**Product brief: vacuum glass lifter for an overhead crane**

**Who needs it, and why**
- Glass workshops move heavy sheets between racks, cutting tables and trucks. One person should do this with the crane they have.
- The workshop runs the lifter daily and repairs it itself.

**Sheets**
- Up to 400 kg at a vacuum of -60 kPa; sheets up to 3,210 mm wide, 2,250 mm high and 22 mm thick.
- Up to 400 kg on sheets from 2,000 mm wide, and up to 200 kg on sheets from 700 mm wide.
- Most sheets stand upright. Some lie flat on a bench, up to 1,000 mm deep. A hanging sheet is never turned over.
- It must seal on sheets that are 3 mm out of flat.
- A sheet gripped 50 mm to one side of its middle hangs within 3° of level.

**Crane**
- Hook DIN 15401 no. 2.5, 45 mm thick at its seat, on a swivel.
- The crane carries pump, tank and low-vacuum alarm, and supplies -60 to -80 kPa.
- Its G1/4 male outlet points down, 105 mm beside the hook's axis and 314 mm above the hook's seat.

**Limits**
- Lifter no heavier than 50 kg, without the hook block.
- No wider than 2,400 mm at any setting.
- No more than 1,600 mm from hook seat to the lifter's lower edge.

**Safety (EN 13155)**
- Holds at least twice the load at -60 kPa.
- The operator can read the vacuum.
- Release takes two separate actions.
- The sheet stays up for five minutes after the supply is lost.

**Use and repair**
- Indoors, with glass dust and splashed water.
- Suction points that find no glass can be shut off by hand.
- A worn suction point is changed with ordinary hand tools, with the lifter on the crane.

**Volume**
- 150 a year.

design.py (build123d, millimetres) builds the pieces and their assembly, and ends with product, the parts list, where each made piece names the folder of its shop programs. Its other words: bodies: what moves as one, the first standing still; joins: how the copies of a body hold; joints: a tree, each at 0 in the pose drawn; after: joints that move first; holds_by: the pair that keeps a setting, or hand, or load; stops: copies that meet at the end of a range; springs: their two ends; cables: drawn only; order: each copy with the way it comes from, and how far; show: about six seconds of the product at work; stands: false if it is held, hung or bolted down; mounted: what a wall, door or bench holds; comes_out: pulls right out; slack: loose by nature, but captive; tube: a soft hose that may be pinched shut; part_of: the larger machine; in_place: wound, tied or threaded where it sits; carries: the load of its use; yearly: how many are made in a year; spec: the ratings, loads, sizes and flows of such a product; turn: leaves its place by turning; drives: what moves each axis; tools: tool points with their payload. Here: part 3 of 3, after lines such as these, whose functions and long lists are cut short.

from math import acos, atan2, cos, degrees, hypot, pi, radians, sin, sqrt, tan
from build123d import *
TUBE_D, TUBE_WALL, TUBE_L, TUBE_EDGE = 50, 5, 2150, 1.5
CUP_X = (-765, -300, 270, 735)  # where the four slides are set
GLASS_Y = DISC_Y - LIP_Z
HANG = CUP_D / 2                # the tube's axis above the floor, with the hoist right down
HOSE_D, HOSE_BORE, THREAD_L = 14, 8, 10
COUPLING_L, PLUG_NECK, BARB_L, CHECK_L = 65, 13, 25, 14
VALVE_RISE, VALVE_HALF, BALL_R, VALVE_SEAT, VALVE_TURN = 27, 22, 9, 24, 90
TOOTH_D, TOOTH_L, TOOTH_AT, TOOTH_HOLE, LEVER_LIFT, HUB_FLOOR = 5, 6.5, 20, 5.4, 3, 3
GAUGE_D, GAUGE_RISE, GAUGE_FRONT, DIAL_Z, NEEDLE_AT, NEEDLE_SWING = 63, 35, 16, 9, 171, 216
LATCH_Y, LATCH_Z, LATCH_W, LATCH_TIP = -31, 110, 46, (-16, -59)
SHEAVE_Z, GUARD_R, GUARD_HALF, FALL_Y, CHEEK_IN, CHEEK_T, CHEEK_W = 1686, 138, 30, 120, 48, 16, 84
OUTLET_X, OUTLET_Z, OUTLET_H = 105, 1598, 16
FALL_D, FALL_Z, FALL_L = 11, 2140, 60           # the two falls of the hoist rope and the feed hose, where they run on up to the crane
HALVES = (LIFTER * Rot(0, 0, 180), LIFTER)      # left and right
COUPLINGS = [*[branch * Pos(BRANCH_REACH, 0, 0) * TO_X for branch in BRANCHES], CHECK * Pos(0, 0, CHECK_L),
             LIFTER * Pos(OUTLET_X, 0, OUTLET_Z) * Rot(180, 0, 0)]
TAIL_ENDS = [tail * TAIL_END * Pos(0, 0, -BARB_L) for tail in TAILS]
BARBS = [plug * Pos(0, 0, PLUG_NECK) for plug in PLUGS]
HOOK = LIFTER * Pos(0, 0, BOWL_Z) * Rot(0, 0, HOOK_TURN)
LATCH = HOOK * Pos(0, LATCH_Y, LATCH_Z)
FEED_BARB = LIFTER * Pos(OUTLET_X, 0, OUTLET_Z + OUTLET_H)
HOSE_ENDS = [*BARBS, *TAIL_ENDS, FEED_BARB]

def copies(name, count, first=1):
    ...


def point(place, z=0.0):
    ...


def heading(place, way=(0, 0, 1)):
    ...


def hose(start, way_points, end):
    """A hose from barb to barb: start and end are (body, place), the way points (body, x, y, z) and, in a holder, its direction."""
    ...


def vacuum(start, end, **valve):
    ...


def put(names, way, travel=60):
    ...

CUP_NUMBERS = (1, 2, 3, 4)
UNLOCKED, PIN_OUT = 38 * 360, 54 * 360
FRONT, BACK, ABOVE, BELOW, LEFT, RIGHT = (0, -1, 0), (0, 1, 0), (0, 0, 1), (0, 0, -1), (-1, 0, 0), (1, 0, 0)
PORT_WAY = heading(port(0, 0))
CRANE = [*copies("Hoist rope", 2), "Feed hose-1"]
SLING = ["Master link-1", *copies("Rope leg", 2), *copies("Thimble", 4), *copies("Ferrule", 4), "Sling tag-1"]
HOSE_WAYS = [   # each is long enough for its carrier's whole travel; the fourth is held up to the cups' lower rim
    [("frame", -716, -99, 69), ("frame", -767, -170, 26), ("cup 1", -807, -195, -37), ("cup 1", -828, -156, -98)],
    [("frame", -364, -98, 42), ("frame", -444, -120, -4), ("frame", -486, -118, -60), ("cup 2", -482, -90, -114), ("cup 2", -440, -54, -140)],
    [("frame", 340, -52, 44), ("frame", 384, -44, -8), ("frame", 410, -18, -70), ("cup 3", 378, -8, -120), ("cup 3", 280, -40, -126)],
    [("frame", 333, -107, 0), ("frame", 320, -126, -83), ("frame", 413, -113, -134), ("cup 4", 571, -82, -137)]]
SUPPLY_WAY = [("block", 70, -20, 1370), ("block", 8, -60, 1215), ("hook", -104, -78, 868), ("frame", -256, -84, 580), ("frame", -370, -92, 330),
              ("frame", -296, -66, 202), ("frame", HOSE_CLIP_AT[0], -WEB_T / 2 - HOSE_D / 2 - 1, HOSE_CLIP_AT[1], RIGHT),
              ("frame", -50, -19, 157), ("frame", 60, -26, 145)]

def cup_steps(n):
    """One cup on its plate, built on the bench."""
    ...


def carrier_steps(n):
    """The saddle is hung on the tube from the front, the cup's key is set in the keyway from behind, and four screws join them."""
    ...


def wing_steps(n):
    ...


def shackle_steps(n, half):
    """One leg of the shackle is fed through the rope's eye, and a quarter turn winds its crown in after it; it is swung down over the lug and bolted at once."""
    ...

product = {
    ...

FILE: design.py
    # Nothing on the lifter is electric. The one supply is vacuum, -0.6 to -0.8 bar, from the pump, tank and low-vacuum alarm on the crane:
    # feed hose, outlet on the hook block, supply hose, non-return valve, three-way valve, rail with its gauge, four couplings, four hoses, four cups.
    # If the pump fails, the tank holds the glass. If a hose above the non-return valve tears, only the 1.3 litres in rail, hoses and cups do:
    # they last five minutes at a leak of 0.05 litres a minute, which is the limit of the lifter's leak test.
    # The lever upright sucks; pulled and turned to the left it shuts the supply off and vents the cups. A pulled plug shuts its branch.
    "cables": [
        *[hose(("frame", barb), way, (f"cup {n}", end)) for n, barb, way, end in zip(CUP_NUMBERS, BARBS, HOSE_WAYS, TAIL_ENDS)],
        hose(("block", BARBS[5]), SUPPLY_WAY, ("frame", BARBS[4])),
        {"d": HOSE_D, "finish": "black rubber", "through": [
            ["crane", [OUTLET_X, 0, HANG + FALL_Z], list(BELOW)], ["block", point(FEED_BARB, BARB_L), list(BELOW)]]},
        {"d": FALL_D, "finish": "steel", "through": [
            ["crane", [0, -FALL_Y, HANG + FALL_Z], list(BELOW)], ["block", [0, -FALL_Y, HANG + SHEAVE_Z], list(BELOW)],
            ["block", [0, 0, HANG + SHEAVE_Z - FALL_Y], list(BACK)],
            ["block", [0, FALL_Y, HANG + SHEAVE_Z], list(ABOVE)], ["crane", [0, FALL_Y, HANG + FALL_Z], list(ABOVE)]]},
    ],
    "order": [
        # The port bosses are welded in and tapped, and the rail is washed out, while its ends are still open.
        {"put": ["Rail-1"]}, put(copies("Port boss", 6), PORT_WAY), put("Bow half-1", LEFT), put("Bow half-2", RIGHT), put("Ring-1", FRONT),
        put(["Left web-1", "Right web-1"], BACK), put(copies("Post", 2), ABOVE), put("Tie-1", ABOVE), put(copies("Lug", 2), ABOVE), put(["Left sleeve-1", "Right sleeve-1"], BELOW),
        put(copies("Gusset", 2), FRONT), put(copies("Wing boss", 2), FRONT), put(copies("Strap", 2), FRONT), put("Valve tab-1", FRONT),
        put(["Type plate-1", "Load plate-1"], FRONT), put(copies("Rivet", 4), FRONT),
        put("Carrier tube-1", LEFT, TUBE_L), put(copies("Stop screw", 2), ABOVE), {"put": copies("Tube clip", 2), "in_place": "opened"},
        *[step for n in (1, 2) for step in ({"group": f"lock {n}", "steps": wing_steps(n)}, put(f"@lock {n}", FRONT, 90))],
        *[step for n in CUP_NUMBERS for step in ({"group": f"cup {n}", "steps": cup_steps(n)}, *carrier_steps(n))],
        put("End cap-1", LEFT, 120), put("End cap-2", RIGHT, 120), {"put": ["Left wrap-1", "Right wrap-1"], "in_place": "wound"},
        put(copies("Branch elbow", 4), PORT_WAY), put(copies("Street elbow", 2), PORT_WAY), put(copies("Riser elbow", 2), RIGHT),
        put([f"Gauge {name}-1" for name in ("case", "dial", "window", "needle")], ABOVE),
        {"put": ["Valve body-1", "Valve ball-1"], "path": [[0, 0, 14], [0, -60, 0]]}, put("Check valve-1", LEFT), put("Vent filter-1", RIGHT),
        put("Valve plate-1", FRONT), put("Valve nut-1", FRONT), put(copies("Tab washer", 2), ABOVE), put(copies("Tab screw", 2), ABOVE),
        put("Valve lever-1", FRONT), put("Lever spring-1", FRONT), put("Stem washer-1", FRONT), put("Lever screw-1", FRONT),
        *[put([f"Coupling-{n}", f"Plug-{n}"], heading(place), 15) for n, place in enumerate(COUPLINGS[:5], 1)],
        put("Hose holder-1", FRONT), put("Holder washer-1", FRONT), put("Holder screw-1", FRONT),
        put(SLING, ABOVE),
        # The crane is there already, and the master link is dropped over its hook past the latch
        {"put": ["Hook block-1", "Crane hook-1"], "turn": {"at": point(HOOK), "axis": heading(HOOK, (1, 0, 0)), "angle": 90},
         "path": [heading(HOOK, (0, 60, 8)), heading(HOOK, (0, 45, 45)), heading(HOOK, (0, 0, 150))]},
        {"put": ["Hook latch-1"], "turn": {"at": point(LATCH * Pos(0, *LATCH_TIP)), "axis": heading(HOOK, (1, 0, 0)), "angle": 15},
         "path": [heading(HOOK, (0, -8, 26)), heading(HOOK, (0, -60, 10))]},
        put("Latch screw-1", heading(HOOK, (1, 0, 0))), put("Latch nut-1", heading(HOOK, (-1, 0, 0))),
        put(["Coupling-6", "Plug-6"], BELOW), put(CRANE, ABOVE),
        # The sling hangs in the hook, with its eyes over the lugs, while the shackles go in.
        *[step for n, half in enumerate(HALVES, 1) for step in shackle_steps(n, half)],
        *[put(f"{name}-{n}", heading(place), BARB_L + 2) for n, place in enumerate(HOSE_ENDS, 1) for name in ("Hose end", "Ear clip")],
    ],
    "show": [
        {"move": {"unlatch": LEVER_LIFT, "hoist": -60}, "seconds": 0.3},
        {"move": {"release": VALVE_TURN, "gauge": NEEDLE_SWING, "lock 1": UNLOCKED, "lock 2": UNLOCKED}, "seconds": 0.7},
        {"move": {"tilt": 60}, "seconds": 0.7},
        {"move": {"tilt": 0}, "seconds": 0.6},
        {"move": {"carrier 1": -150, "carrier 2": -60, "carrier 3": 90, "carrier 4": 180, "hoist": 0, "lock 1": 0, "lock 2": 0}, "seconds": 1},
        {"move": {"release": 0, "gauge": 0}, "seconds": 0.4},
        {"move": {"unlatch": 0}, "seconds": 0.2},
        {"move": {"hoist": -290, "swing": -3}, "seconds": 1.1},
        {"move": {"swivel": 35}, "seconds": 0.9},
        {"move": {"hoist": 0, "swing": 0, "swivel": 0}, "seconds": 1.1},
    ],
    "drives": [],           # the crane lifts it, and every other axis is set by hand
    "stands": False,
    "mounted": CRANE,
    "tools": [{"on": f"Cup rubber-{n}", "at": [x, GLASS_Y, HANG], "payload_kg": 100} for n, x in zip(CUP_NUMBERS, CUP_X)],
    "carries": [{"on": copies("Cup disc", 4), "newtons": 3924}],
    "spec": {
        "grams": 68500,     # 46 kg of lifter and 22.5 kg of the crane's hook block, both estimated
        "loads": [{"on": f"Cup disc-{n}", "newtons": 981, "way": list(BELOW), "at": [x, GLASS_Y, HANG]} for n, x in zip(CUP_NUMBERS, CUP_X)],
        "flows": [      # the rigid stretches, which the hoses join: the outlet on the block, and valve and rail
            vacuum(point(FEED_BARB, BARB_L / 2), point(COUPLINGS[5], 35)),
            *[vacuum(point(COUPLINGS[4], 35), point(place, 35), open={"release": 0}, shut={"release": VALVE_TURN}) for place in COUPLINGS[:4]]],
    },
}
